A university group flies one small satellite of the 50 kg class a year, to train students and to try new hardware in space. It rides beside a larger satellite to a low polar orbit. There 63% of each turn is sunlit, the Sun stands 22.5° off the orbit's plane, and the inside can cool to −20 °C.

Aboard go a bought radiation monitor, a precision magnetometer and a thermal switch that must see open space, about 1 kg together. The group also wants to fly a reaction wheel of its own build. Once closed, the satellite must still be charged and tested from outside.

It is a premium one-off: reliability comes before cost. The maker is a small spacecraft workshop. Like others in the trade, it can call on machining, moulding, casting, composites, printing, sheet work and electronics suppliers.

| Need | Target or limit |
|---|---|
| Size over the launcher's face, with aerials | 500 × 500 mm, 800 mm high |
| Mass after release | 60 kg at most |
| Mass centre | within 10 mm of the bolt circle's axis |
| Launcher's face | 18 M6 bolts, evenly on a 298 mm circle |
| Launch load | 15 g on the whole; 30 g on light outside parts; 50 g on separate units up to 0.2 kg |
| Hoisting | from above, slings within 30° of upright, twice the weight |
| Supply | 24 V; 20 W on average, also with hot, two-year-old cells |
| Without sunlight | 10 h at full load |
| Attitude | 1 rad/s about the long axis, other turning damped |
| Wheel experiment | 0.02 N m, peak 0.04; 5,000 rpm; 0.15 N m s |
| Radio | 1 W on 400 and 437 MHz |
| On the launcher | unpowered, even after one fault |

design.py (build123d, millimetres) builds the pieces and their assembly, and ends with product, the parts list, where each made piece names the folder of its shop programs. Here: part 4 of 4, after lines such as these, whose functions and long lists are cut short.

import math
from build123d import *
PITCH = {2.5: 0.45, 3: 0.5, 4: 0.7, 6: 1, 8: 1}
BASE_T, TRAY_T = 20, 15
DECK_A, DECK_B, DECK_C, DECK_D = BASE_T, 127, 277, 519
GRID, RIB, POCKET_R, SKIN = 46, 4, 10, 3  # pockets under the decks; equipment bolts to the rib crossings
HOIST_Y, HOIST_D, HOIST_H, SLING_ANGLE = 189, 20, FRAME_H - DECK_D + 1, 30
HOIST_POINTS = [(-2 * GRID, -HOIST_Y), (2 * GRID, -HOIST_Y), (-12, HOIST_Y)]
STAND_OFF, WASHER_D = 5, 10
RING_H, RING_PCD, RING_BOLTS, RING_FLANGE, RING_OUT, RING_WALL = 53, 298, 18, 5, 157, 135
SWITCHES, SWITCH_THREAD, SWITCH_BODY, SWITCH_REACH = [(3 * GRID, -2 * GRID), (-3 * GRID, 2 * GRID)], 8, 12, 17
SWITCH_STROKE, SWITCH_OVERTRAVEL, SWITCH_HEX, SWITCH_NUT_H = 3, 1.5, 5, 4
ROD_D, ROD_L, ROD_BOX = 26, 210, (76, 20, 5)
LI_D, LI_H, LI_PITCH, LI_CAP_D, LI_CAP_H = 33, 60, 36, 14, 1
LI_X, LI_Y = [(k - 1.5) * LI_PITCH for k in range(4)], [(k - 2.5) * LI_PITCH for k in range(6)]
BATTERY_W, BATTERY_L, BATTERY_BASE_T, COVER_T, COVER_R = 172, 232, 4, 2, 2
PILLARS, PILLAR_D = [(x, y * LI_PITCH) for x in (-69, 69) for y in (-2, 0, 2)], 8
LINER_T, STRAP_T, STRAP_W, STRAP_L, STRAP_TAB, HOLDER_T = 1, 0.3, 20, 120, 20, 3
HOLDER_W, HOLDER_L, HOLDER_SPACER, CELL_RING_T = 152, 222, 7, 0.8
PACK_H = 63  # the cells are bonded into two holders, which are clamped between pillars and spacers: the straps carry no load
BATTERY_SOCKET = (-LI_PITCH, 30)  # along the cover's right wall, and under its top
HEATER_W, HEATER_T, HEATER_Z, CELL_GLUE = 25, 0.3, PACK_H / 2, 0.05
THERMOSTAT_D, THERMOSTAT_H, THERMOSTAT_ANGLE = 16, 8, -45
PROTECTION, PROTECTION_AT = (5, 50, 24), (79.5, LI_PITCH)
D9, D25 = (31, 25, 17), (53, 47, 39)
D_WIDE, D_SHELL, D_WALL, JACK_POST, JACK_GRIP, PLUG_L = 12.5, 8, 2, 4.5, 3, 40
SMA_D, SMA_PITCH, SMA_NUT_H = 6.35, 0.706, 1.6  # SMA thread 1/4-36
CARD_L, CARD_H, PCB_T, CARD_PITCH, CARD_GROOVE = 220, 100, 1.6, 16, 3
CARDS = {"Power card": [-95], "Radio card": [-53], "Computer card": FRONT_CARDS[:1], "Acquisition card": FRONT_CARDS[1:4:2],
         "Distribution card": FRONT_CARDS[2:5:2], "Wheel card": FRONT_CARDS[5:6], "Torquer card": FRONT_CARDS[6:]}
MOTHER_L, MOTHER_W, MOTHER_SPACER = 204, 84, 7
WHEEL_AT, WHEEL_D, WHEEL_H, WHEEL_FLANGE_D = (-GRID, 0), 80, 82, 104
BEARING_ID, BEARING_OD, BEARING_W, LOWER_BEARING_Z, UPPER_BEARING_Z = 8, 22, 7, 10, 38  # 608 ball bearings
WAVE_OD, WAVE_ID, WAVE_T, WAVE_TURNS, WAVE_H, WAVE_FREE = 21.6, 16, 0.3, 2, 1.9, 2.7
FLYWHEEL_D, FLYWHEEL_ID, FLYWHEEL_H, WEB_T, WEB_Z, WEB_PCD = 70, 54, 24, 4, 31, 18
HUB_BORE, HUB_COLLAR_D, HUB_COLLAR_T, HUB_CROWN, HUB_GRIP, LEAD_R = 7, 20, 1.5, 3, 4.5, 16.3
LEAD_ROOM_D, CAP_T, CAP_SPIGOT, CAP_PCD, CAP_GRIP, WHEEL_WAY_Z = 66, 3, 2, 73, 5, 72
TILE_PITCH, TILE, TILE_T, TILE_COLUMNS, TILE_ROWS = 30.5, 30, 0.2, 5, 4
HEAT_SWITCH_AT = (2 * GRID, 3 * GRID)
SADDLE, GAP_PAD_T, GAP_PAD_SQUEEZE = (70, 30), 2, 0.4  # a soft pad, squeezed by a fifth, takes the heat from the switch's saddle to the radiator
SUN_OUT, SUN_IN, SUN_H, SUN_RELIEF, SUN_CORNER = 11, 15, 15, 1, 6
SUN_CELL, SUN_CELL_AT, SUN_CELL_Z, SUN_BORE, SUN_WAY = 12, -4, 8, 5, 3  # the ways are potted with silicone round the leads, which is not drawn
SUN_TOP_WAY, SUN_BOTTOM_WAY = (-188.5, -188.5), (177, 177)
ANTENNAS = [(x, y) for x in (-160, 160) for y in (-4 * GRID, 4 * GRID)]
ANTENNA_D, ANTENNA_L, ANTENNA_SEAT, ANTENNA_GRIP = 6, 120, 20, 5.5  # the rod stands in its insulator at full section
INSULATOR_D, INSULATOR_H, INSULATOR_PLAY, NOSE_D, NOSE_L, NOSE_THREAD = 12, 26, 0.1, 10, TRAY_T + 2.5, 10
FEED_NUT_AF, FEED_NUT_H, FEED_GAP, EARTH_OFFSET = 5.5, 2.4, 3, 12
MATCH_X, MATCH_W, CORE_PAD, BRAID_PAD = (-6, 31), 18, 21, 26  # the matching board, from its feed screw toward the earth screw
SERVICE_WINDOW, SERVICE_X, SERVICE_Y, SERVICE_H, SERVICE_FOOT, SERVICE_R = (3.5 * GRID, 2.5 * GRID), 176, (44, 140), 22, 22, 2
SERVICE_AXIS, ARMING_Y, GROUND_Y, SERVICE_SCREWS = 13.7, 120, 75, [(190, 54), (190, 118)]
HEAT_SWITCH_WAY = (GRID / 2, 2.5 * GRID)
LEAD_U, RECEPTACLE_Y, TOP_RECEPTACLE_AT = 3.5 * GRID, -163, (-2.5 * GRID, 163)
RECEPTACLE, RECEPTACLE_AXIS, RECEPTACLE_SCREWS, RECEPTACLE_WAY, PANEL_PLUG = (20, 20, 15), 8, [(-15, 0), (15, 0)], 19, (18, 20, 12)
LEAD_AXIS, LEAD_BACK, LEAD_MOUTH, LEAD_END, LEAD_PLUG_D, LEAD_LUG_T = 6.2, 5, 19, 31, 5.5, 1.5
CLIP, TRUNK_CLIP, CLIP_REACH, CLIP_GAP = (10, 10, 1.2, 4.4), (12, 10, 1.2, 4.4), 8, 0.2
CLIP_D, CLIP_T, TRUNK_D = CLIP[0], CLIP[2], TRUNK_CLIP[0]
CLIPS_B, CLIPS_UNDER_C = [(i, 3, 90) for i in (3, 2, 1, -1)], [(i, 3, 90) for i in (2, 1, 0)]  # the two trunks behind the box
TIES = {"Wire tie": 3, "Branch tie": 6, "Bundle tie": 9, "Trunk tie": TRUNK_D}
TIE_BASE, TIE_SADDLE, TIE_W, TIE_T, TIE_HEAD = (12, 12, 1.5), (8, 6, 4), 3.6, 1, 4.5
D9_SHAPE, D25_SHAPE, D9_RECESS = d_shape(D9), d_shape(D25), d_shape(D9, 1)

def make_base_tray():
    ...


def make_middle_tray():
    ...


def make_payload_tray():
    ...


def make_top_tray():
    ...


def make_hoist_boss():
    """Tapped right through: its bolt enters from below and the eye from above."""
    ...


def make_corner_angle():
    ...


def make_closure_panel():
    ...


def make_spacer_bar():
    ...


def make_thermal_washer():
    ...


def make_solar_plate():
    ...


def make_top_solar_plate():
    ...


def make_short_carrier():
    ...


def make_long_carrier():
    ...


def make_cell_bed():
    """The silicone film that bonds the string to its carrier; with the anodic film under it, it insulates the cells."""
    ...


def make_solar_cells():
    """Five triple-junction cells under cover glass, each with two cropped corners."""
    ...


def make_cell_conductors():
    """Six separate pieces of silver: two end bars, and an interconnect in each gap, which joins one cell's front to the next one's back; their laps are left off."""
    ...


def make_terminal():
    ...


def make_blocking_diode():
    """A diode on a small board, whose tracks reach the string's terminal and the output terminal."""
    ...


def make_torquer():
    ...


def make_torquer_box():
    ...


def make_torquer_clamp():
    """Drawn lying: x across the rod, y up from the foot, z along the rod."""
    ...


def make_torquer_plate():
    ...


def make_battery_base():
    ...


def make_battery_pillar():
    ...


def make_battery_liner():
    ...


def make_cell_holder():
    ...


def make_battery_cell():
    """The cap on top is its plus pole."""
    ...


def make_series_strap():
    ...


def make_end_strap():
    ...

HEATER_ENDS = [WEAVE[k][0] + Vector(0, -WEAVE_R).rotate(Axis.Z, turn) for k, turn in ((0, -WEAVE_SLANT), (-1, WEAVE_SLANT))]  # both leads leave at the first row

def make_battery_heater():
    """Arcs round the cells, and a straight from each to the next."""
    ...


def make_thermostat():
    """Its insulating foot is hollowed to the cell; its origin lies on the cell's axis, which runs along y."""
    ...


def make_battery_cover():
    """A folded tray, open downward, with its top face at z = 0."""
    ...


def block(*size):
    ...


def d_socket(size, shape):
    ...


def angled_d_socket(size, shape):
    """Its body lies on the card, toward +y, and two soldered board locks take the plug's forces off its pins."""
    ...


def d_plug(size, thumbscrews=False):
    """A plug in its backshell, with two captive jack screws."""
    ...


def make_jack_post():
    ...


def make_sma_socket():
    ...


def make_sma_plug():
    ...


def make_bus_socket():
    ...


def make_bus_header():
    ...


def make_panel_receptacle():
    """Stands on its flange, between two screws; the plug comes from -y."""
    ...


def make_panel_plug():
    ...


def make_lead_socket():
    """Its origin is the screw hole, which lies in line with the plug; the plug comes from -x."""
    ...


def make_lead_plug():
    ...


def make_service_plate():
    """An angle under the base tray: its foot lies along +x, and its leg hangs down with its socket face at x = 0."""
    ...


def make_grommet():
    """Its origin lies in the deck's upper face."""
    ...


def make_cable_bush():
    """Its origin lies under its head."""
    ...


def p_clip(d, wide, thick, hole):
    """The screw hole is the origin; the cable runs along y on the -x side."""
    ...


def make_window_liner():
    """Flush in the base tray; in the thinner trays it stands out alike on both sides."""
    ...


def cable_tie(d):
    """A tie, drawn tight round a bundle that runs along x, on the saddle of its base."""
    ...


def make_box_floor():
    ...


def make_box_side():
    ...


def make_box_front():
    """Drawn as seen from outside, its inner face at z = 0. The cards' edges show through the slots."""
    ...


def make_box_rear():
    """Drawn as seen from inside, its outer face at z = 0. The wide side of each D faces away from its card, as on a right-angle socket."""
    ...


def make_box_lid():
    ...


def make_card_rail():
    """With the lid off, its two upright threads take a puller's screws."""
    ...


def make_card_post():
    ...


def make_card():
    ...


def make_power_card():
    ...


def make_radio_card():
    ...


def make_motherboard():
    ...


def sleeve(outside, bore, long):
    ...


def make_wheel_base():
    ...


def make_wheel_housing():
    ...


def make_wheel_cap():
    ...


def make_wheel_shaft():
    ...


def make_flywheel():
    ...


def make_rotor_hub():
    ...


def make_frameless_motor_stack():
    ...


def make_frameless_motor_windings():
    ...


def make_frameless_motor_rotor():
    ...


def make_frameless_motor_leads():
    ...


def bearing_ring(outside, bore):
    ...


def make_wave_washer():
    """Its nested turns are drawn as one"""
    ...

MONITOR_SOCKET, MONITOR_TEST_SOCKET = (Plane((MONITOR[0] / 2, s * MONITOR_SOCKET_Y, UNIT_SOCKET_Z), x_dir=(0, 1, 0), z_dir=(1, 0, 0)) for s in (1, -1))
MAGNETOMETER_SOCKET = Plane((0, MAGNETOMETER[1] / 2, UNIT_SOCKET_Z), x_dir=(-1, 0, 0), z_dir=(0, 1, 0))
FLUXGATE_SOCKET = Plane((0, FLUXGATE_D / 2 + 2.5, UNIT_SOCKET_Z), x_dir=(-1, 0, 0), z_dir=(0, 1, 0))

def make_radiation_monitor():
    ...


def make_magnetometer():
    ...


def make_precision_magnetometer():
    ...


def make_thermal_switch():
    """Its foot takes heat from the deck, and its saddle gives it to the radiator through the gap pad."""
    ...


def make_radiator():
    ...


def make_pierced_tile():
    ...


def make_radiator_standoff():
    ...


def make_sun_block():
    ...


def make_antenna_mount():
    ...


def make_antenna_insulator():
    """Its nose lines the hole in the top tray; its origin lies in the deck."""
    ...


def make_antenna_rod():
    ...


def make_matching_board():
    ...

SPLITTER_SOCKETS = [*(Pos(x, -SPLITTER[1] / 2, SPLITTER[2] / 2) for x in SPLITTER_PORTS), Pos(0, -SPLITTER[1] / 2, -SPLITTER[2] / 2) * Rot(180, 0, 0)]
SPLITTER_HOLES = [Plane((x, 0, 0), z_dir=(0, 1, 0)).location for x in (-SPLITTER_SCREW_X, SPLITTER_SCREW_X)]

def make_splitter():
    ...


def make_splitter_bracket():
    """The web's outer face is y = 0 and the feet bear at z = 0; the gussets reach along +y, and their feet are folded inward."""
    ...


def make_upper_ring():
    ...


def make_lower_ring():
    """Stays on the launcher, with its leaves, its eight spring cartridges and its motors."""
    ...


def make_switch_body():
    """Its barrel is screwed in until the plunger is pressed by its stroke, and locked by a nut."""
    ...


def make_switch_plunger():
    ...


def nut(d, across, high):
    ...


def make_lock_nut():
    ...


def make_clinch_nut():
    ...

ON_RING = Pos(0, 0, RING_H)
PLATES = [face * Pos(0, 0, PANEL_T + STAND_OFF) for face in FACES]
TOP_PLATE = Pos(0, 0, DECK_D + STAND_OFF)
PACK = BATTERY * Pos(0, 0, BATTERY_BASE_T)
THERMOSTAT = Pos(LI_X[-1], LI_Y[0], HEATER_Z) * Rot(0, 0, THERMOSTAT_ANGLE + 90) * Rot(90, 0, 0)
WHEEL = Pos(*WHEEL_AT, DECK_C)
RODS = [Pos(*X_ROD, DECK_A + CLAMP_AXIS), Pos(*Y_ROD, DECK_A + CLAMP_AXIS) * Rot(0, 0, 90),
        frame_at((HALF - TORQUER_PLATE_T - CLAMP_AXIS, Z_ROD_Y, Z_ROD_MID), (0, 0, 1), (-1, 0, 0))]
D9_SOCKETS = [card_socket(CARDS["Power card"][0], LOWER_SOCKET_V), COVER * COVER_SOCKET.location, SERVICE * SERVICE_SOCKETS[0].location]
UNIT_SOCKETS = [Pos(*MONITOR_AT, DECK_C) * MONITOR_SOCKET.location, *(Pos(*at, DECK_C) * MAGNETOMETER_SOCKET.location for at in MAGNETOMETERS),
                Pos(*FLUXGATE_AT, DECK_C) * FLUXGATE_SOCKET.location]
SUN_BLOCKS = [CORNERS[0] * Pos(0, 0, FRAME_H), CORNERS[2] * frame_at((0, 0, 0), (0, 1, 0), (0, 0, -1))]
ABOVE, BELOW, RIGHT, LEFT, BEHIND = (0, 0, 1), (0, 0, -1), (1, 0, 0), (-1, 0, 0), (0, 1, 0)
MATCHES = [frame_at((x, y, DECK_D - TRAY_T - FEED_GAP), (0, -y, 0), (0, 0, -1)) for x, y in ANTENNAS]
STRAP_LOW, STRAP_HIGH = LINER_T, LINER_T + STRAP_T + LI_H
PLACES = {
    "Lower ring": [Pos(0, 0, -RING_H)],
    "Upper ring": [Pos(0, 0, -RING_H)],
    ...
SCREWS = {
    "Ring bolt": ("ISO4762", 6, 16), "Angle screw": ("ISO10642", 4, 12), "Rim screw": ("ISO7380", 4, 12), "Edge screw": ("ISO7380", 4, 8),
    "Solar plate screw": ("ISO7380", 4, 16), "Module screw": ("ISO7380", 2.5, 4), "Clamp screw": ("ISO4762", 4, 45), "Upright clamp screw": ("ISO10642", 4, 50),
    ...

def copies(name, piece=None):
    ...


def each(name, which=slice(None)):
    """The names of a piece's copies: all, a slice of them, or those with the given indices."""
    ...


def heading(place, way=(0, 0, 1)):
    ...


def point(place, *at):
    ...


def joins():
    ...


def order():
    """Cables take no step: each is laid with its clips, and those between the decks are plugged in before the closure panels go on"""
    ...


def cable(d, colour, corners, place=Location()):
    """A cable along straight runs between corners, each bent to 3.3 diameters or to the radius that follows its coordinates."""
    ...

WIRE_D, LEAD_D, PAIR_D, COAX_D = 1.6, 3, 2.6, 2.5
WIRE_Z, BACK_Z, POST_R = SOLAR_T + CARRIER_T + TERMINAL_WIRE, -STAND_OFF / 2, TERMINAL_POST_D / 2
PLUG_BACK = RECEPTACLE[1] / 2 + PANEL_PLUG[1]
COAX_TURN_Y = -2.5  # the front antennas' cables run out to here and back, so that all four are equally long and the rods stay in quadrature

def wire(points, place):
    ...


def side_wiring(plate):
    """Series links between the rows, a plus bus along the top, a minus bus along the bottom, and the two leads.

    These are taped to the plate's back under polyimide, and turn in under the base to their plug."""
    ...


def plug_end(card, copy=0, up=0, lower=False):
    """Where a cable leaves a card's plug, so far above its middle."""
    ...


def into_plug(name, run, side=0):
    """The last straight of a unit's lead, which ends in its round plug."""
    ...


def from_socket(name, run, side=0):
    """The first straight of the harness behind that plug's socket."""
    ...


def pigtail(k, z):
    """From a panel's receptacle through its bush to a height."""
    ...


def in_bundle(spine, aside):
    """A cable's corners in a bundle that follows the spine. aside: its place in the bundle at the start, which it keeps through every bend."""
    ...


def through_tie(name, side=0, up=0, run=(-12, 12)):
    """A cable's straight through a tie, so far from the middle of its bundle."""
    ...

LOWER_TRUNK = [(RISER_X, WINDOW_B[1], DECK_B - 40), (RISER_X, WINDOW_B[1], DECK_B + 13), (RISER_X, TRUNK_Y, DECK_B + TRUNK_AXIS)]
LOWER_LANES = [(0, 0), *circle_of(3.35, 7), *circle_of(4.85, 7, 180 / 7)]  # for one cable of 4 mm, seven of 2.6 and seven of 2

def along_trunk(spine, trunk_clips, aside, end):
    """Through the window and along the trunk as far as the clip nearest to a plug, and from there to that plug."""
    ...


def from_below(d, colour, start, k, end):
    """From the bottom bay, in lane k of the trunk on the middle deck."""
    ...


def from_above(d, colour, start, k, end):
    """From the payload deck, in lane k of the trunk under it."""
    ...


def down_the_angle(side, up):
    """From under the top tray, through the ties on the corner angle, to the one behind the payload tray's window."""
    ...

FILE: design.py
def harness():
    """The harness joins the decks; every unit and every panel unplugs from it."""
    low, hung, high, loft = DECK_A + CLIP_D / 2 + CLIP_T, DECK_B - TRAY_T - CLIP_D / 2 - CLIP_T, DECK_C + CLIP_D / 2 + CLIP_T, DECK_D - TRAY_T - 12
    reach = CLIP_D / 2 + CLIP_REACH
    right, rear, front, left, cross, middle = 3 * GRID - reach, 4 * GRID - reach, -2 * GRID - reach, -2 * GRID - reach, 2 * GRID - reach, 2 * GRID + reach
    eaves, ridge, outer = DECK_D - TRAY_T - CLIP_D / 2 - CLIP_T, 3 * GRID - reach, 3 * GRID + reach
    found = [c for plate in PLATES for c in side_wiring(plate)]

    # top panel: two strings, each of a long and a short module
    top_z, plug_z = DECK_D + STAND_OFF + WIRE_Z, DECK_D + RECEPTACLE_AXIS
    found += [wire(run, TOP_PLATE) for run in ([(-14, -165), (52, -165)], [(-106, -165), (-96, -165), (-88, -173), (125, -173), (133, -165), (144, -165)],
                                               [(-114, 83.7), (-114, 96), (-26, 96), (-26, 83.7)], [(26, 61), (106, 61)])]
    x, y = TOP_RECEPTACLE_AT[0], TOP_RECEPTACLE_AT[1] - PLUG_BACK
    for start, side in (([(x - 3, 83.7, top_z)], -3), ([(14, 61, top_z), (4, 61, top_z), (4, 101, top_z), (x + 3, 101, top_z)], 3)):
        found.append(cable(WIRE_D, "red", [*start, (x + side, 112, top_z), (x + side, y - 8, plug_z), (x + side, y, plug_z)]))
    found.append(cable(PAIR_D, "red", [*pigtail(4, eaves), *into_plug("top panel", 12)]))
    run = [*from_socket("top panel", 22), (-29, ridge + 1.5, eaves - 1), (120, ridge + 1.5, eaves - 1), (140, ridge + 1.5, loft), *down_the_angle(0, 1.6)]
    found.append(from_above(PAIR_D, "red", run, 4, plug_end("Power card", 0, 15)))

    # side panels
    runs = [[(3 * GRID, -40, hung), (outer, -20, hung), (outer, 40, hung)], [], [(-62, cross + 2.2, hung), (120, cross + 2.2, hung)],
            [(left, -62, hung), (left, cross - 2.2, hung), (120, cross - 2.2, hung)]]
    for k, (run, ahead, trunk_lane, up) in enumerate(zip(runs, (20, 12, 18, 18), (4, 7, 2, 5), (-15, 3, -3, -9))):
        name = f"panel {k + 1}"
        found.append(cable(PAIR_D, "red", [*pigtail(k, hung), *into_plug(name, 18)]))
        found.append(from_below(PAIR_D, "red", [*from_socket(name, ahead), *run], trunk_lane, plug_end("Power card", 0, up)))

    # battery with its heater, arming socket, ground socket and separation switches
    back, under = SERVICE_X - D_WALL - 7, -SERVICE_AXIS
    down, rise, ground = (through_tie("service window", side, up)[0][:2] for side, up in ((2.05, 1.3), (-2.05, 1.3), (0, -2)))
    start, floor = point(D9_SOCKETS[1], -3, 0, PLUG_L), through_tie("floor", -1.3, -1.9, (-14,))[0]
    found.append(cable(4, "red", [start, (floor[0], *start[1:]), floor, (*down, floor[2]), (*down, under), (back, down[1], under)]))
    found.append(from_below(4, "red", [(back, rise[1], under), (*rise, under), (*rise, 36)], 0, plug_end("Power card", 0, 4, True)))
    start, floor = point(D9_SOCKETS[1], 3, 0, PLUG_L), through_tie("floor", -1.6, 2.4)
    found.append(from_below(2, "white", [start, (floor[0][0], *start[1:]), *floor], 13, plug_end("Distribution card", 0, -10)))
    found.append(cable(3, "blue", [(back, GROUND_Y, under), (ground[0], GROUND_Y, under), (*ground, under), (*ground, 36), (168, 150, 44), *into_plug("ground socket", 27)]))
    found.append(from_below(2, "blue", from_socket("ground socket", 17, -1.3), 12, plug_end("Computer card", 0, -10)))
    found.append(from_below(2, "red", from_socket("ground socket", 17, 1.3), 14, plug_end("Power card", 0, 9)))
    tip = BASE_T + 4
    found.append(cable(2, "yellow", [(*SWITCHES[0], tip), (*SWITCHES[0], 38), (right + 2, -76, 38), (right + 2, -62, low + 2), (right + 2, -32, low + 2), *into_plug("switch 1", 20)]))
    found.append(from_below(2, "yellow", from_socket("switch 1", 17), 9, plug_end("Power card", 0, -1, True)))
    found.append(cable(2, "yellow", [(*SWITCHES[1], tip), (*SWITCHES[1], 38), (SWITCHES[1][0], rear, 38), (-112, rear, low), (-72, rear, low), *into_plug("switch 2", 16)]))
    beyond = through_tie("switch 2", up=0.4)[0]
    run = [*from_socket("switch 2", 20), (40, rear, low), (beyond[0], rear, low), beyond]
    found.append(from_below(2, "yellow", run, 10, plug_end("Power card", 0, -5, True)))

    # inside the battery: plus strap to the socket, minus strap through the protection board
    tab_x, tab_z, socket_z = STRAP_L / 2 + STRAP_TAB - 1, STRAP_LOW + STRAP_T, PACK_H + COVER_T - BATTERY_SOCKET[1]
    found.append(cable(2, "red", [(tab_x, LI_Y[0], tab_z), (tab_x, LI_Y[0], socket_z), (tab_x, BATTERY_SOCKET[0] - D9[0] / 2, socket_z)], PACK))
    found.append(cable(2, "black", [(tab_x, LI_Y[-1], tab_z), (tab_x, LI_Y[-1], 14), (tab_x, LI_PITCH + 25, 14)], PACK))
    found.append(cable(2, "black", [(tab_x, LI_PITCH - 25, 14), (tab_x, 0, 14), (tab_x, -10, socket_z), (tab_x, BATTERY_SOCKET[0] + D9[0] / 2, socket_z)], PACK))
    # a balancing lead from each series strap to the protection board, out between the cells
    (x, y), inner, under, top = PROTECTION_AT, STRAP_L / 2, STRAP_LOW + STRAP_T + 0.5, STRAP_HIGH - 0.5
    board_top = LINER_T + PROTECTION[2]
    for run in ([(inner, y, under), (x - PROTECTION[0] / 2, y, under)], [(inner, -y, under), (x, -y, under), (x, y - PROTECTION[1] / 2, under)],
                [(inner, -0.4, top), (x, 16, top), (x, 16, board_top)], [(inner, 2 * y + 0.4, top), (x, 2 * y - 16, top), (x, 2 * y - 16, board_top)],
                [(inner, -2 * y - 0.4, top), (x + 1.5, 17 - 2 * y, top), (x + 1.5, 17 - 2 * y, 48), (x + 1.5, y, 48), (x + 1.5, y, board_top)]):
        found.append(cable(0.8, "orange", run, PACK))
    # from the socket through thermostat and heater, and back
    tail, round_cell, wall = tuple(HEATER_ENDS[0] - Vector(0.3, 0.7))[:2], (LI_X[-1] + 3, -HOLDER_L / 2), tab_x + 3
    lower, upper = (point(THERMOSTAT, 0, s * THERMOSTAT_D / 2, (LI_D + THERMOSTAT_H) / 2) for s in (-1, 1))
    under, over, cups = HEATER_Z - HEATER_W / 2 - 5, HEATER_Z + HEATER_W / 2 + 5, BATTERY_SOCKET[0] - D9[0] / 2
    for run in ([(wall, cups, socket_z - 4), (wall, -70, socket_z - 4), (wall, -92, over - 4), (*upper[:2], over - 4), upper],
                [lower, (*lower[:2], under), (*round_cell, under), (*tail, under), (*tail, HEATER_Z - 8)],
                [(*tail, HEATER_Z + 8), (*tail, over), (*round_cell, over), (wall, -106, over), (wall, -72, over), (wall, -60, socket_z + 4), (wall, cups, socket_z + 4)]):
        found.append(cable(1.2, "white", run, PACK))

    # torquers
    box_z = ROD_D / 2 + ROD_BOX[2] / 2
    for name, start, run in (("X torquer", point(RODS[0], -34, ROD_BOX[1] / 2, box_z), 15), ("Y torquer", point(RODS[1], -GRID / 2, -ROD_BOX[1] / 2, box_z), 15)):
        end = into_plug(name, run)
        found.append(cable(PAIR_D, "blue", [start, (*end[0][:2], start[2]), *end]))
    run = [*from_socket("X torquer", 22), (right + 2, -112, low - 2), (right + 2, 14, low - 2), *through_tie("floor", 2.4, -1.2)]
    found.append(from_below(PAIR_D, "blue", run, 6, plug_end("Torquer card", 0, -4)))
    run = [*from_socket("Y torquer", 18), (-16, front, low), (right - 2, front, low), (right - 2, 16, low), *through_tie("floor", 1.8, 2)]
    found.append(from_below(PAIR_D, "blue", run, 3, plug_end("Torquer card", 0, -12)))
    start = point(RODS[2], 30, ROD_BOX[1] / 2, box_z)
    found.append(cable(PAIR_D, "blue", [start, (start[0], -35, start[2]), *into_plug("Z torquer", 20)]))
    run = along_trunk(LOWER_TRUNK, CLIPS_B, LOWER_LANES[1], plug_end("Torquer card", 0, 4))
    found.append(cable(PAIR_D, "blue", [*from_socket("Z torquer", 45), *run[2:]]))

    # sun sensors: a lead from each side cell to the end cell, and one cable for the group
    near, far, exit_at = SUN_CELL_AT + 0.5, SUN_CELL_AT - 1.4, SUN_IN + 4
    for place in SUN_BLOCKS:
        found.append(cable(0.8, "white", [(-SUN_OUT, near, SUN_CELL_Z), (far, near, SUN_CELL_Z), (far, near, SUN_H)], place))
        found.append(cable(0.8, "white", [(near, -SUN_OUT, SUN_CELL_Z), (near, far, SUN_CELL_Z), (near, far, SUN_H)], place))
    inside = [(SUN_CELL_AT - 1.1, SUN_CELL_AT - 1.1, SUN_H), (SUN_CELL_AT, SUN_CELL_AT, SUN_CELL_Z)]
    upper, lower = ([point(place, *at) for at in inside] for place in SUN_BLOCKS)
    found.append(cable(WIRE_D, "white", [*lower, (*SUN_BOTTOM_WAY, -SUN_CELL_Z), (*SUN_BOTTOM_WAY, hung), *into_plug("lower sun", 20)]))
    found.append(from_below(2, "white", from_socket("lower sun", 14), 8, plug_end("Acquisition card", 0, -10)))
    run = [*(point(SUN_BLOCKS[0], exit_at, exit_at, z) for z in (SUN_CELL_Z, -4)), (*SUN_TOP_WAY, DECK_D + 10), (*SUN_TOP_WAY, eaves)]
    found.append(cable(WIRE_D, "white", [*upper, *run, *into_plug("upper sun", 20)]))
    run = [*from_socket("upper sun", 18), (-rear, -60, eaves), (-rear, 90, eaves), (-rear, ridge - 1.5, loft), (-135, ridge - 1.5, loft), (-112, ridge - 1.5, eaves + 1),
           (120, ridge - 1.5, eaves + 1), (140, ridge - 1.5, loft), *down_the_angle(1.85, -0.3)]
    found.append(from_above(2, "white", run, 11, plug_end("Acquisition card", 1, 13)))

    # experiments and magnetometers
    monitor, near, far, precise = (point(socket, 0, 0, PLUG_L) for socket in UNIT_SOCKETS)
    beyond = through_tie("left of window C", run=(8,))[0]
    deck_run = [(middle, -104, high), (middle, 60, high), (middle, *beyond[1:]), beyond]
    for d, colour, side, aside, k, end in ((3.4, "red", -2, (2, 0, 2), 3, plug_end("Distribution card", 1, 6)), (2, "blue", 2, (-1.2, 0, 3.2), 8, plug_end("Computer card", 0, 10))):
        y, run = monitor[1] + side, in_bundle(deck_run, aside)
        found.append(from_above(d, colour, [(monitor[0], y, monitor[2]), (run[0][0], y, monitor[2]), *run], k, end))
    for start, side, landing, k, end in ((near, -1, 78, 2, plug_end("Acquisition card", 0, 6)), (far, 1, -60, 1, plug_end("Acquisition card", 1, 8))):
        y, beyond = rear + 2 * side, through_tie("behind window C", -1.8 * side, -2.1, (-8,))[0]
        found.append(from_above(3.4, "red", [start, (start[0], y, start[2]), (landing, y, high), (beyond[0], y, beyond[2]), beyond], k, end))
    found.append(from_above(3.4, "red", [precise, (precise[0], 70, precise[2])], 0, plug_end("Acquisition card", 1, -4)))
    x, y = HEAT_SWITCH_WAY
    run = [(HEAT_SWITCH_AT[0] - 32, HEAT_SWITCH_AT[1], DECK_D + 11), (x, HEAT_SWITCH_AT[1], DECK_D + 11), (x, y, DECK_D + 11), (x, y, eaves)]
    found.append(cable(PAIR_D, "white", [*run, *into_plug("thermal switch", 20)]))
    for side, aside, k, end in ((1.1, (0, -1.6), 6, plug_end("Distribution card", 0, 12)), (-1.1, (-1.85, -0.3), 10, plug_end("Acquisition card", 0, 17))):
        found.append(from_above(2, "white", [*from_socket("thermal switch", 22, side), (136, 114 - 1.5 * side, loft), *down_the_angle(*aside)], k, end))

    # reaction wheel: three phases, and the Hall sensors with their supply
    way_z, x = DECK_C + WHEEL_WAY_Z, WHEEL_AT[0]
    found.append(cable(PAIR_D, "black", [(x + LEAD_R, -4.2, way_z), (x + 21.5, -4.2, way_z), (x + 28, -1.2, way_z), (30, -1.2, way_z), *into_plug("wheel phases", 31)]))
    found.append(cable(2, "grey", [(x - LEAD_R, 0, way_z - 6), (x - LEAD_R, 0, way_z + 1), (x + 26, 1.4, way_z), (12, 1.4, way_z), *into_plug("wheel Hall", 21)]))
    for d, colour, name, aside, k, up in ((PAIR_D, "black", "wheel phases", (-3, 0, 0.3), 7, -7), (2, "grey", "wheel Hall", (-1.4, 0, -2.6), 9, -13)):
        (x, _, z), *run = in_bundle(deck_run, aside)
        start = from_socket(name, x - 2 * GRID + LEAD_BACK)
        found.append(from_above(d, colour, [*start, (x, start[0][1] + 25, z), *run], k, plug_end("Wheel card", 0, up)))

    # radio: one coaxial cable to the splitter, and one from it to each matching board, where its braid and its core are soldered into their holes
    radio, *ports, feed = (point(place, 0, 0, 20) for place in PLACES["SMA plug"])
    lid, landing, run = through_tie("coax on the monitor", run=(28,))[0], through_tie("coax on the deck", run=(-14,))[0], in_bundle(deck_run, (2, 0, -2))
    found.append(from_above(COAX_D, "#b0784a", [feed, (*feed[:2], lid[2]), lid, landing, (run[0][0], *landing[1:]), *run], 5, radio))
    for port, k in zip(ports, (0, 1, 3, 2)):
        lead, braid, over = (point(MATCHES[k], along, 0, PCB_T + COAX_D / 2) for along in (BRAID_PAD + 14, BRAID_PAD, CORE_PAD))
        x, y, z = braid
        s = 1 if x > 0 else -1
        if y < 0:
            run = [(*port[:2], loft - 8), (s * 66, port[1], loft - 8), *through_tie(f"antennas {s}", s * 1.4), (s * 130, -125, loft - 1), (s * rear, -84, loft - 1),
                   *((s * u, v, eaves - 2.6) for u, v in ((rear, -62), (rear, COAX_TURN_Y), (outer, COAX_TURN_Y), (outer, -62))), lead]
        else:
            run = [(*port[:2], loft), (s * 62, port[1], loft), *through_tie(f"antennas {s}", s * -1.4), (s * outer, -70, eaves), (s * outer, 120, eaves), lead]
        found += [cable(COAX_D, "#b0784a", [port, *run, braid]), cable(0.5, "grey", [braid, over, point(MATCHES[k], CORE_PAD, 0, 0)])]
    return found


# ======== Pieces

AL7075, AL6061, AL5052, LAMINATE = "aluminium 7075-T6", "aluminium 6061-T6", "aluminium 5052-H32", "phenolic laminate"

MADE = {
    **dict.fromkeys(("Base tray", "Middle tray", "Payload tray", "Top tray", "Solar plate", "Top solar plate", "Torquer plate", "Hoist boss"), (AL7075, "aluminium")),
    **dict.fromkeys(("Corner angle", "Closure panel", "Battery base", "Battery pillar", "Box floor", "Box side", "Box front", "Box rear", "Box lid", "Wheel base", "Wheel housing",
                     "Wheel cap", "Radiator", "Sun sensor block", "Card rail", "Card post"), (AL6061, "aluminium")),
    **dict.fromkeys(("Short carrier", "Long carrier"), (AL6061, "black anodised aluminium")),
    **dict.fromkeys(("Battery cover", "Service plate", "Splitter bracket"), (AL5052, "aluminium")),
    **dict.fromkeys(("Spacer bar", "Thermal washer", "Battery liner", "Cell holder", "Radiator standoff", "Cable bush", "Window liner"), (LAMINATE, "#9a9c94 plastic")),
    **dict.fromkeys(("End strap", "Series strap"), ("nickel silver", "nickel")),
    **dict.fromkeys(("Wheel shaft", "Flywheel", "Rotor hub"), ("stainless steel 303", "stainless steel")),
    **dict.fromkeys(("Motherboard", "Matching board", *CARDS), ("FR4", "green")),
    "Torquer clamp": (AL7075, "gold anodised aluminium"),
    "Antenna mount": (LAMINATE, "white plastic"),
    "Antenna insulator": ("acetal (POM)", "white plastic"),
    "Antenna rod": ("brass C360", "gold"),
}


def thread(male, d, pitch, place, start, end):
    return {"male": male, "d": d, "pitch": pitch, "from": point(place, 0, 0, start), "to": point(place, 0, 0, end)}


def jack_threads(size, male, start, end, place=Location()):
    return [thread(male, 3, PITCH[3], place * Pos(s * size[1] / 2, 0), start, end) for s in (-1, 1)]


def unit(name, material, finish, grams, threads=(), **more):
    return {"bought": name, "material": material, "finish": finish, "grams": grams, **({"threads": threads} if threads else {}), **more}


def pieces():
    found = {name: {"folder": name.lower().replace(" ", "_"), "material": material, "finish": finish} for name, (material, finish) in MADE.items()}
    found |= {name: {"bought": f"{standard} M{d}x{long}", "finish": "stainless steel"} for name, (standard, d, long) in SCREWS.items()}
    ring, switch = "motorised separation ring, keyed, 18 bolts on 298, eight springs of 85 N", "plunger separation switch M8x1, 28 V 1 A"
    string, torquer = "string of five triple-junction solar cells 80 x 40 with integral bypass diodes, 13 V 0.5 A", "magnetic torquer rod 15 A m2, 24 V 5 W"
    motor, panel_pair = "frameless torque motor 40 x 8, bore 17, 0.1 N m, Hall sensors", "keyed two-way connector, 50 V 5 A"
    lead_pair = "keyed and latched miniature round connector, six ways, 50 V 3 A"
    terminal = unit("insulated solder terminal 15 x 8", "aluminium", "silver", 2.5)
    sockets = lambda plane: jack_threads(D9, False, JACK_POST, JACK_POST - 3.5, plane.location)
    return found | {
        "Lower ring": unit(ring, "aluminium", "grey anodised aluminium", 1900),
        "Upper ring": unit(ring, "aluminium", "aluminium", 720),
        "Separation switch": unit(switch, "stainless steel", "stainless steel", 14, [thread(True, SWITCH_THREAD, PITCH[8], Location(), SWITCH_HEX - SWITCH_BODY, BASE_T + 4)]),
        "Switch nut": unit("thin lock nut M8x1", "stainless steel", "stainless steel", 3, [thread(False, SWITCH_THREAD, PITCH[8], Location(), 0, SWITCH_NUT_H)]),
        "Switch plunger": unit(switch, "stainless steel", "stainless steel", 1.5),
        "Clinch nut": {"bought": "CLINCH M4", "finish": "stainless steel"},
        "Clamp nut": {"bought": "ISO10511 M4", "finish": "stainless steel"},
        "Feed nut": {"bought": "ISO4032 M3", "finish": "stainless steel"},
        "Earth spacer": unit("aluminium round spacer M3 x 3, plain, outside 6", "aluminium", "aluminium", 0.16),
        "Solar cells": unit(string, "glass", "#0b0b12 paint", 16),
        "Cell conductors": unit(string, "silver", "#b9a9a6 paint", 2.5),
        "Cell bed": unit(string, "silicone film adhesive", "#6a3a34 paint", 3.5),
        "Module terminal": terminal,
        "Output terminal": terminal,
        "Blocking diode": unit("blocking diode 100 V 2 A on its board", "glass-epoxy", "#1f5a2a plastic", 2),
        "Torquer": unit(torquer, "copper on a nickel-iron core", "#5c2c1c paint", 780),
        "Torquer terminal box": unit(torquer, "PEEK", "#d2bd94 plastic", 15),
        "Battery cell": unit("lithium-ion cell 33 x 60, 3.6 V 4.5 Ah", "stainless steel", "stainless steel", 115),
        "Cell ring": unit("self-adhesive insulating ring for a 33 mm cell's plus end, 0.8 thick", "aramid board", "#d8cfae plastic", 0.5),
        "Holder spacer": unit("aluminium round spacer M4 x 7, plain, outside 8", "aluminium", "aluminium", 0.7),
        "Battery protection": unit("6S lithium-ion protection and balancing module 10 A with thermistor", "glass-epoxy", "green plastic", 10),
        "Battery heater": unit("self-adhesive polyimide foil heater strip 25 x 1380, 24 V 12 W", "polyimide", "#c87820 plastic", 16),
        "Thermostat": unit("bimetal thermostat 28 V 2 A, closes under 5 C, with over-temperature cut-out and an insulating foot for a 33 mm cell", "stainless steel", "stainless steel", 6),
        "Board spacer": unit("aluminium round spacer M3 x 7, plain, outside 6", "aluminium", "aluminium", 0.38),
        "Bus socket": unit("pin socket 2 x 20, 2.54 mm pitch, 3 A", "PBT", "black plastic", 4),
        "Bus header": unit("angled pin header 2 x 20, 2.54 mm pitch, 3 A", "PBT", "black plastic", 4),
        "D25 socket": unit("angled D-sub socket with board locks, 25 ways, 5 A", "brass", "gold", 18, jack_threads(D25, False, -D_WALL, -D_WALL - 7)),
        "D9 socket": unit("angled D-sub socket with board locks, 9 ways, 5 A", "brass", "gold", 10, jack_threads(D9, False, -D_WALL, -D_WALL - 7)),
        "Wired D25 socket": unit("D-sub socket with solder cups, 25 ways, 5 A", "brass", "gold", 14, jack_threads(D25, False, -D_WALL, -D_WALL - 7)),
        "Wired D9 socket": unit("D-sub socket with solder cups, 9 ways, 5 A", "brass", "gold", 8, jack_threads(D9, False, -D_WALL, -D_WALL - 7)),
        "Jack post": unit("D-sub jack post M3", "stainless steel", "stainless steel", 0.9, [thread(True, 3, PITCH[3], Location(), 0, -6), thread(False, 3, PITCH[3], Location(), JACK_POST, JACK_POST - 3.5)]),
        "D25 plug": unit("D-sub plug, 25 ways, 5 A, with backshell and jack screws", "aluminium", "nickel", 32, jack_threads(D25, True, JACK_POST, JACK_POST - JACK_GRIP)),
        "D9 plug": unit("D-sub plug, 9 ways, 5 A, with backshell and jack screws", "aluminium", "nickel", 18, jack_threads(D9, True, JACK_POST, JACK_POST - JACK_GRIP)),
        "Arming plug": unit("D-sub bridging plug, 9 ways, 5 A, with thumbscrews", "aluminium", "green anodised aluminium", 22, jack_threads(D9, True, JACK_POST, JACK_POST - JACK_GRIP)),
        "SMA socket": unit("SMA socket 50 ohm, angled", "brass", "gold", 6, [thread(True, SMA_D, SMA_PITCH, Location(), 0, 8)]),
        "SMA nut": unit("SMA bulkhead nut 1/4-36", "brass", "gold", 0.3, [thread(False, SMA_D, SMA_PITCH, Location(), 0, SMA_NUT_H)]),
        "SMA plug": unit("SMA plug 50 ohm", "brass", "gold", 3, [thread(False, SMA_D, SMA_PITCH, Location(), 3, 8)]),
        "Panel receptacle": unit(panel_pair + ", receptacle with flange", "PEEK", "#d2bd94 plastic", 8),
        "Panel plug": unit(panel_pair + ", plug", "PEEK", "#d2bd94 plastic", 7),
        "Lead socket": unit(lead_pair + ", socket with lug", "PEEK", "#d2bd94 plastic", 2),
        "Lead plug": unit(lead_pair + ", plug", "PEEK", "#d2bd94 plastic", 1),
        "Cable clip": unit("nylon P-clip 10 mm, 10 wide, M4", "PA6", "white plastic", 0.9, flexible=True),
        "Trunk clip": unit("nylon P-clip 12 mm, 10 wide, M4", "PA6", "white plastic", 1.1, flexible=True),
        **{name: unit(f"nylon cable tie {TIE_W} wide on a base for bonding, round a bundle of {d} mm", "PA6", "white plastic", 0.6) for name, d in TIES.items()},
        "Grommet": unit("silicone grommet for a 12 mm hole, 12 x 8, 3 mm panel", "silicone", "black rubber", 0.9),
        "Bearing inner ring": {"bought": "BEARING 608"},
        "Bearing outer ring": {"bought": "BEARING 608"},
        "Wave washer": unit(f"nested wave spring for bearing 608, {WAVE_OD} x {WAVE_ID} x {WAVE_T}, {WAVE_TURNS} turns, free height {WAVE_FREE}, 107 N at {WAVE_H}",
                            "spring steel", "bright steel", 0.8, flexible=True),
        "Motor stator": unit(motor, "laminated silicon steel", "steel", 29.5),
        "Motor windings": unit(motor, "copper, potted", "copper", 30),
        "Motor rotor": unit(motor, "steel ring with neodymium magnets", "nickel", 22.4),
        "Motor Hall board": unit(motor, "copper wire in ptfe, glass-epoxy board", "green", 1.5),
        "Radiation monitor": unit("radiation effects monitor 15 V 1 W, with RS-485", "aluminium", "#d9a441 paint", 520, sockets(MONITOR_SOCKET)),
        "Magnetometer": unit("three-axis fluxgate magnetometer 15 V 0.4 W", "aluminium", "#1414b4 paint", 200, sockets(MAGNETOMETER_SOCKET)),
        "Precision magnetometer": unit("precision three-axis fluxgate magnetometer 15 V 0.6 W", "aluminium", "aluminium", 330, sockets(FLUXGATE_SOCKET)),
        "Thermal switch": unit("miniature thermal switch with 2 W heater, 24 V, and a 10k thermistor in foot and saddle", "stainless steel", "#173a55 paint", 140),
        "Gap pad": unit("soft thermal gap pad 70 x 30 x 2, 3 W/mK, tacky on one side", "silicone", "grey rubber", 12),
        "Mirror tile": unit("optical solar reflector 30 x 30", "glass", "#c5d2d6 paint", 0.5),
        "Pierced mirror tile": unit("optical solar reflector 30 x 30 with six holes", "glass", "#c5d2d6 paint", 0.5),
        "Sun cell": unit("photocell sun sensor 12 x 12", "glass", "#10102a paint", 0.3),
        "Splitter": unit("four-way quadrature splitter 400 to 440 MHz, 50 ohm, 10 W", "aluminium", "grey paint", 150,
                         [thread(True, SMA_D, SMA_PITCH, port, 0, 8) for port in SPLITTER_SOCKETS] + [thread(False, 4, PITCH[4], hole, 0, -10) for hole in SPLITTER_HOLES]),
    }


if __name__ == "__main__":
    assembly = Compound(children=[
        *copies("Lower ring", make_lower_ring()),  # Lower ring
        *copies("Upper ring", make_upper_ring()),  # Upper ring
        *copies("Ring bolt"),  # Ring bolt
        *copies("Separation switch", make_switch_body()),  # Separation switch
        *copies("Switch nut", nut(SWITCH_THREAD, 13, SWITCH_NUT_H)),  # Switch nut
        *copies("Switch plunger", make_switch_plunger()),  # Switch plunger
        *copies("Base tray", make_base_tray()),  # Base tray
        *copies("Middle tray", make_middle_tray()),  # Middle tray
        *copies("Payload tray", make_payload_tray()),  # Payload tray
        *copies("Top tray", make_top_tray()),  # Top tray
        *copies("Hoist boss", make_hoist_boss()),  # Hoist boss
        *copies("Hoist boss bolt"),  # Hoist boss bolt
        *copies("Corner angle", make_corner_angle()),  # Corner angle
        *copies("Deck seat"),  # Deck seat
        *copies("Angle screw"),  # Angle screw
        *copies("Closure panel", make_closure_panel()),  # Closure panel
        *copies("Rim screw"),  # Rim screw
        *copies("Edge screw"),  # Edge screw
        *copies("Clinch nut", make_clinch_nut()),  # Clinch nut
        *copies("Spacer bar", make_spacer_bar()),  # Spacer bar
        *copies("Thermal washer", make_thermal_washer()),  # Thermal washer
        *copies("Solar plate", make_solar_plate()),  # Solar plate
        *copies("Top solar plate", make_top_solar_plate()),  # Top solar plate
        *copies("Solar plate screw"),  # Solar plate screw
        *copies("Short carrier", make_short_carrier()),  # Short carrier
        *copies("Long carrier", make_long_carrier()),  # Long carrier
        *copies("Solar cells", make_solar_cells()),  # Solar cells
        *copies("Cell bed", make_cell_bed()),  # Cell bed
        *copies("Cell conductors", make_cell_conductors()),  # Cell conductors
        *copies("Module terminal", make_terminal()),  # Module terminal
        *copies("Output terminal", make_terminal()),  # Output terminal
        *copies("Blocking diode", make_blocking_diode()),  # Blocking diode
        *copies("Module screw"),  # Module screw
        *copies("Torquer", make_torquer()),  # Torquer
        *copies("Torquer terminal box", make_torquer_box()),  # Torquer terminal box
        *copies("Torquer clamp", make_torquer_clamp()),  # Torquer clamp
        *copies("Clamp screw"),  # Clamp screw
        *copies("Upright clamp screw"),  # Upright clamp screw
        *copies("Clamp nut", make_lock_nut()),  # Clamp nut
        *copies("Torquer plate", make_torquer_plate()),  # Torquer plate
        *copies("Torquer plate screw"),  # Torquer plate screw
        *copies("Battery base", make_battery_base()),  # Battery base
        *copies("Battery pillar", make_battery_pillar()),  # Battery pillar
        *copies("Holder spacer", sleeve(PILLAR_D, 4.2, HOLDER_SPACER)),  # Holder spacer
        *copies("Lower pillar screw"),  # Lower pillar screw
        *copies("Battery liner", make_battery_liner()),  # Battery liner
        *copies("Battery cell", make_battery_cell()),  # Battery cell
        *copies("Cell ring", sleeve(LI_D - 0.5, LI_CAP_D + 0.5, CELL_RING_T)),  # Cell ring
        *copies("Cell holder", make_cell_holder()),  # Cell holder
        *copies("End strap", make_end_strap()),  # End strap
        *copies("Series strap", make_series_strap()),  # Series strap
        *copies("Battery protection", block(*PROTECTION)),  # Battery protection
        *copies("Battery cover", make_battery_cover()),  # Battery cover
        *copies("Cover screw"),  # Cover screw
        *copies("Battery heater", make_battery_heater()),  # Battery heater
        *copies("Thermostat", make_thermostat()),  # Thermostat
        *copies("Battery bolt"),  # Battery bolt
        *copies("Box floor", make_box_floor()),  # Box floor
        *copies("Box side", make_box_side()),  # Box side
        *copies("Box front", make_box_front()),  # Box front
        *copies("Box rear", make_box_rear()),  # Box rear
        *copies("Box lid", make_box_lid()),  # Box lid
        *copies("Floor screw"),  # Floor screw
        *copies("Front screw"),  # Front screw
        *copies("Rear screw"),  # Rear screw
        *copies("Lid screw"),  # Lid screw
        *copies("Box bolt"),  # Box bolt
        *copies("Box lug bolt"),  # Box lug bolt
        *copies("Board spacer", sleeve(6, 3.2, MOTHER_SPACER)),  # Board spacer
        *copies("Motherboard", make_motherboard()),  # Motherboard
        *copies("Board screw"),  # Board screw
        *copies("Bus socket", make_bus_socket()),  # Bus socket
        *copies("Bus header", make_bus_header()),  # Bus header
        *copies("Power card", make_power_card()),  # Power card
        *copies("Radio card", make_radio_card()),  # Radio card
        *copies("Computer card", make_card()),  # Computer card
        *copies("Acquisition card", make_card()),  # Acquisition card
        *copies("Distribution card", make_card()),  # Distribution card
        *copies("Wheel card", make_card()),  # Wheel card
        *copies("Torquer card", make_card()),  # Torquer card
        *copies("Card rail", make_card_rail()),  # Card rail
        *copies("Card post", make_card_post()),  # Card post
        *copies("Card screw"),  # Card screw
        *copies("Card post screw"),  # Card post screw
        *copies("Card rail screw"),  # Card rail screw
        *copies("D25 socket", angled_d_socket(D25, D25_SHAPE)),  # D25 socket
        *copies("D9 socket", angled_d_socket(D9, D9_SHAPE)),  # D9 socket
        *copies("Wired D25 socket", d_socket(D25, D25_SHAPE)),  # Wired D25 socket
        *copies("Wired D9 socket", d_socket(D9, D9_SHAPE)),  # Wired D9 socket
        *copies("Jack post", make_jack_post()),  # Jack post
        *copies("D25 plug", d_plug(D25)),  # D25 plug
        *copies("D9 plug", d_plug(D9)),  # D9 plug
        *copies("Arming plug", d_plug(D9, thumbscrews=True)),  # Arming plug
        *copies("SMA socket", make_sma_socket()),  # SMA socket
        *copies("SMA nut", nut(SMA_D, 8, SMA_NUT_H)),  # SMA nut
        *copies("SMA plug", make_sma_plug()),  # SMA plug
        *copies("Service plate", make_service_plate()),  # Service plate
        *copies("Service screw"),  # Service screw
        *copies("Panel receptacle", make_panel_receptacle()),  # Panel receptacle
        *copies("Panel plug", make_panel_plug()),  # Panel plug
        *copies("Receptacle screw"),  # Receptacle screw
        *copies("Lead socket", make_lead_socket()),  # Lead socket
        *copies("Lead plug", make_lead_plug()),  # Lead plug
        *copies("Lead socket screw"),  # Lead socket screw
        *copies("Cable clip", p_clip(*CLIP)),  # Cable clip
        *copies("Trunk clip", p_clip(*TRUNK_CLIP)),  # Trunk clip
        *copies("Clip screw"),  # Clip screw
        *copies("Trunk clip screw"),  # Trunk clip screw
        *copies("Window liner", make_window_liner()),  # Window liner
        *copies("Wire tie", cable_tie(TIES["Wire tie"])),  # Wire tie
        *copies("Branch tie", cable_tie(TIES["Branch tie"])),  # Branch tie
        *copies("Bundle tie", cable_tie(TIES["Bundle tie"])),  # Bundle tie
        *copies("Trunk tie", cable_tie(TIES["Trunk tie"])),  # Trunk tie
        *copies("Grommet", make_grommet()),  # Grommet
        *copies("Cable bush", make_cable_bush()),  # Cable bush
        *copies("Wheel base", make_wheel_base()),  # Wheel base
        *copies("Wheel housing", make_wheel_housing()),  # Wheel housing
        *copies("Wheel cap", make_wheel_cap()),  # Wheel cap
        *copies("Wheel shaft", make_wheel_shaft()),  # Wheel shaft
        *copies("Flywheel", make_flywheel()),  # Flywheel
        *copies("Rotor hub", make_rotor_hub()),  # Rotor hub
        *copies("Bearing inner ring", bearing_ring(12.5, BEARING_ID)),  # Bearing inner ring
        *copies("Bearing outer ring", bearing_ring(BEARING_OD, 13)),  # Bearing outer ring
        *copies("Wave washer", make_wave_washer()),  # Wave washer
        *copies("Motor stator", make_frameless_motor_stack()),  # Motor stator
        *copies("Motor windings", make_frameless_motor_windings()),  # Motor windings
        *copies("Motor Hall board", make_frameless_motor_leads()),  # Motor Hall board
        *copies("Motor rotor", make_frameless_motor_rotor()),  # Motor rotor
        *copies("Flywheel screw"),  # Flywheel screw
        *copies("Hub screw"),  # Hub screw
        *copies("Housing screw"),  # Housing screw
        *copies("Cap screw"),  # Cap screw
        *copies("Wheel bolt"),  # Wheel bolt
        *copies("Radiation monitor", make_radiation_monitor()),  # Radiation monitor
        *copies("Magnetometer", make_magnetometer()),  # Magnetometer
        *copies("Precision magnetometer", make_precision_magnetometer()),  # Precision magnetometer
        *copies("Unit bolt"),  # Unit bolt
        *copies("Thermal switch", make_thermal_switch()),  # Thermal switch
        *copies("Thermal switch bolt"),  # Thermal switch bolt
        *copies("Gap pad", block(*SADDLE, GAP_PAD_T)),  # Gap pad
        *copies("Radiator standoff", make_radiator_standoff()),  # Radiator standoff
        *copies("Radiator", make_radiator()),  # Radiator
        *copies("Radiator screw"),  # Radiator screw
        *copies("Mirror tile", block(TILE, TILE, TILE_T)),  # Mirror tile
        *copies("Pierced mirror tile", make_pierced_tile()),  # Pierced mirror tile
        *copies("Sun sensor block", make_sun_block()),  # Sun sensor block
        *copies("Sun cell", block(SUN_CELL, SUN_CELL, 1)),  # Sun cell
        *copies("Sun screw"),  # Sun screw
        *copies("Antenna mount", make_antenna_mount()),  # Antenna mount
        *copies("Mount screw"),  # Mount screw
        *copies("Antenna insulator", make_antenna_insulator()),  # Antenna insulator
        *copies("Antenna rod", make_antenna_rod()),  # Antenna rod
        *copies("Matching board", make_matching_board()),  # Matching board
        *copies("Feed nut", nut(3, FEED_NUT_AF, FEED_NUT_H)),  # Feed nut
        *copies("Feed screw"),  # Feed screw
        *copies("Earth spacer", sleeve(6, 3.2, FEED_GAP)),  # Earth spacer
        *copies("Earth screw"),  # Earth screw
        *copies("Splitter bracket", make_splitter_bracket()),  # Splitter bracket
        *copies("Bracket screw"),  # Bracket screw
        *copies("Splitter", make_splitter()),  # Splitter
        *copies("Splitter screw"),  # Splitter screw
    ])

    rotor = ["Wheel shaft-1", "Flywheel-1", "Rotor hub-1", "Hub screw-1", "Motor rotor-1", *each("Bearing inner ring"), *each("Flywheel screw")]
    apart = {"Lower ring-1", *rotor, *each("Switch plunger")}
    sling = heading(Rot(SLING_ANGLE, 0, 0))
    product = {
        "name": "UPMSat-2 microsatellite",
        "yearly": 1,
        "pieces": pieces(),
        "bodies": {"launcher ring": ["Lower ring-1"], "satellite": [copy for name in PLACES for copy in each(name) if copy not in apart], "flywheel": rotor,
                   "plunger 1": ["Switch plunger-1"], "plunger 2": ["Switch plunger-2"]},
        "joins": joins(),
        "joints": [
            # Once the ring lets go, the satellite is free every way: the torquers damp it about X and Y and spin it about Z. Only Z is a joint here
            {"name": "release", "type": "turn-slide", "on": "launcher ring", "moves": "satellite", "at": [0, 0, RING_H], "axis": [0, 0, 1],
             "range": {"slide": [0, 200], "turn": [0, 360]}, "comes_out": True, "after": {"release.slide": 200}, "holds_by": ["Lower ring-1", "Upper ring-1"]},
            {"name": "wheel", "type": "hinge", "on": "satellite", "moves": "flywheel", "at": point(ON_RING * WHEEL, 0, 0, WEB_Z), "axis": [0, 0, 1]},
            *({"name": f"switch {k}", "type": "slide", "on": "satellite", "moves": f"plunger {k}", "at": [x, y, RING_H - SWITCH_BODY], "axis": [0, 0, -1],
               "range": [-SWITCH_OVERTRAVEL, SWITCH_STROKE]} for k, (x, y) in enumerate(SWITCHES, 1)),
        ],
        "followers": [{"joint": f"switch {k}", "between": [f"Switch plunger-{k}", "Lower ring-1"], "toward": 1} for k in (1, 2)],
        # The driver holds the motor to 1.1 A; at 5,000 rpm the flywheel stores 0.16 N m s.
        "drives": [{"joint": "wheel", "by": ["Motor stator-1", "Motor rotor-1"], "rated": 0.02, "peak": 0.04, "speed": 30000}],
        # Rails
        #   bus 18 to 24.6 V, 5 A: 18 solar strings, each behind its diode, and the battery, through the arming plug, to the power card.
        #     There each panel has a diode of its own, and a transistor that shorts it from 24.5 V (4.08 V a cell) until the battery is back at 23.9 V.
        #     This limiter is fed from the battery, ahead of the main transistors, and so works on the launcher too.
        #     Behind the panels' diodes a step-up converter, 3.5 A in, holds the array at 19 V and lifts it to the battery, so hot and aged strings still fill it
        #     Before release, and while the computer stops the converter, the panels feed the battery directly through its coil and diode.
        #     Each separation switch holds one of two main transistors in series off until release, and for 0.15 s more.
        #   +15 V 1.5 A and -15 V 0.1 A: a step-down converter and an isolated module on the power card, from the bus. +5 V 1 A and +3.3 V 1 A: two step-down converters, from +15 V.
        #   The computer takes +3.3 V through a switch of its own, which a latch-up trips and its watchdog cycles.
        #   Capacitors over 10 uF are solid polymer, which bears vacuum. The motherboard takes all rails and the data lines to every card.
        # Loads and sensors
        #   X, Y and Z torquer, 0.2 A: three H-bridges on the torquer card, a blue pair each.
        #   Wheel motor, 1.1 A peak: three-phase bridge on the wheel card, which reads and limits the current both ways, black cable; Hall sensors to the same card, grey cable.
        #   Battery heater with its thermostat, 0.5 A, through two spare pins of the battery's socket, and the thermal switch's heater: distribution card 1, white wires;
        #     the switch's two thermistors: acquisition card 1.
        #   Radiation monitor: +15 V from distribution card 2, red cable; RS-485 to the computer card, blue cable.
        #   First magnetometer and lower sun cells: acquisition card 1. Second and precision magnetometer and upper sun cells: acquisition card 2. Each +15 V and -15 V feed is fused.
        #   Both RS-485 pairs pass a TVS array at the computer card's socket.
        #   Ground socket: RS-485 to the computer card, blue cable; charging, 24.5 V 2 A, through a diode on the power card, red cable.
        #   Antennas: radio card, 1 W from +5 V, through the splitter and the matching boards, coaxial cable.
        "cables": harness(),
        "order": order(),
        "show": [{"move": {"release.slide": 200}, "seconds": 1.5}, {"move": {"release.turn": 360, "wheel": -2160}, "seconds": 4.5, "steady": True}],
        # 50 kg in flight; the lower ring's 1.9 kg is an estimate.
        # The loads are the launch's, estimated: 30 g across an antenna, 50 g across the splitter, and 15 g on the wheel's rotor and on each upper deck with what it carries;
        # and twice its half of the weight on the rear hoist boss, along its sling.
        "spec": {"grams": 51900, "volts": 24, "watts": 20, "hot": {"Battery heater-1": 30},
                 "loads": [{"on": "Antenna rod-1", "newtons": 9, "way": RIGHT, "at": point(ON_RING, *ANTENNAS[0], DECK_D + INSULATOR_H + ANTENNA_L / 2)},
                           {"on": "Splitter-1", "newtons": 85, "way": BEHIND},
                           {"on": "Hoist boss-3", "newtons": 580, "way": sling, "at": point(ON_RING, *HOIST_POINTS[2], DECK_D + HOIST_H)},
                           {"on": "Flywheel-1", "newtons": 70, "way": BELOW},
                           *({"on": f"{tray_name} tray-1", "newtons": newtons, "way": BELOW} for tray_name, newtons in (("Middle", 1300), ("Payload", 850), ("Top", 850)))]},
    }
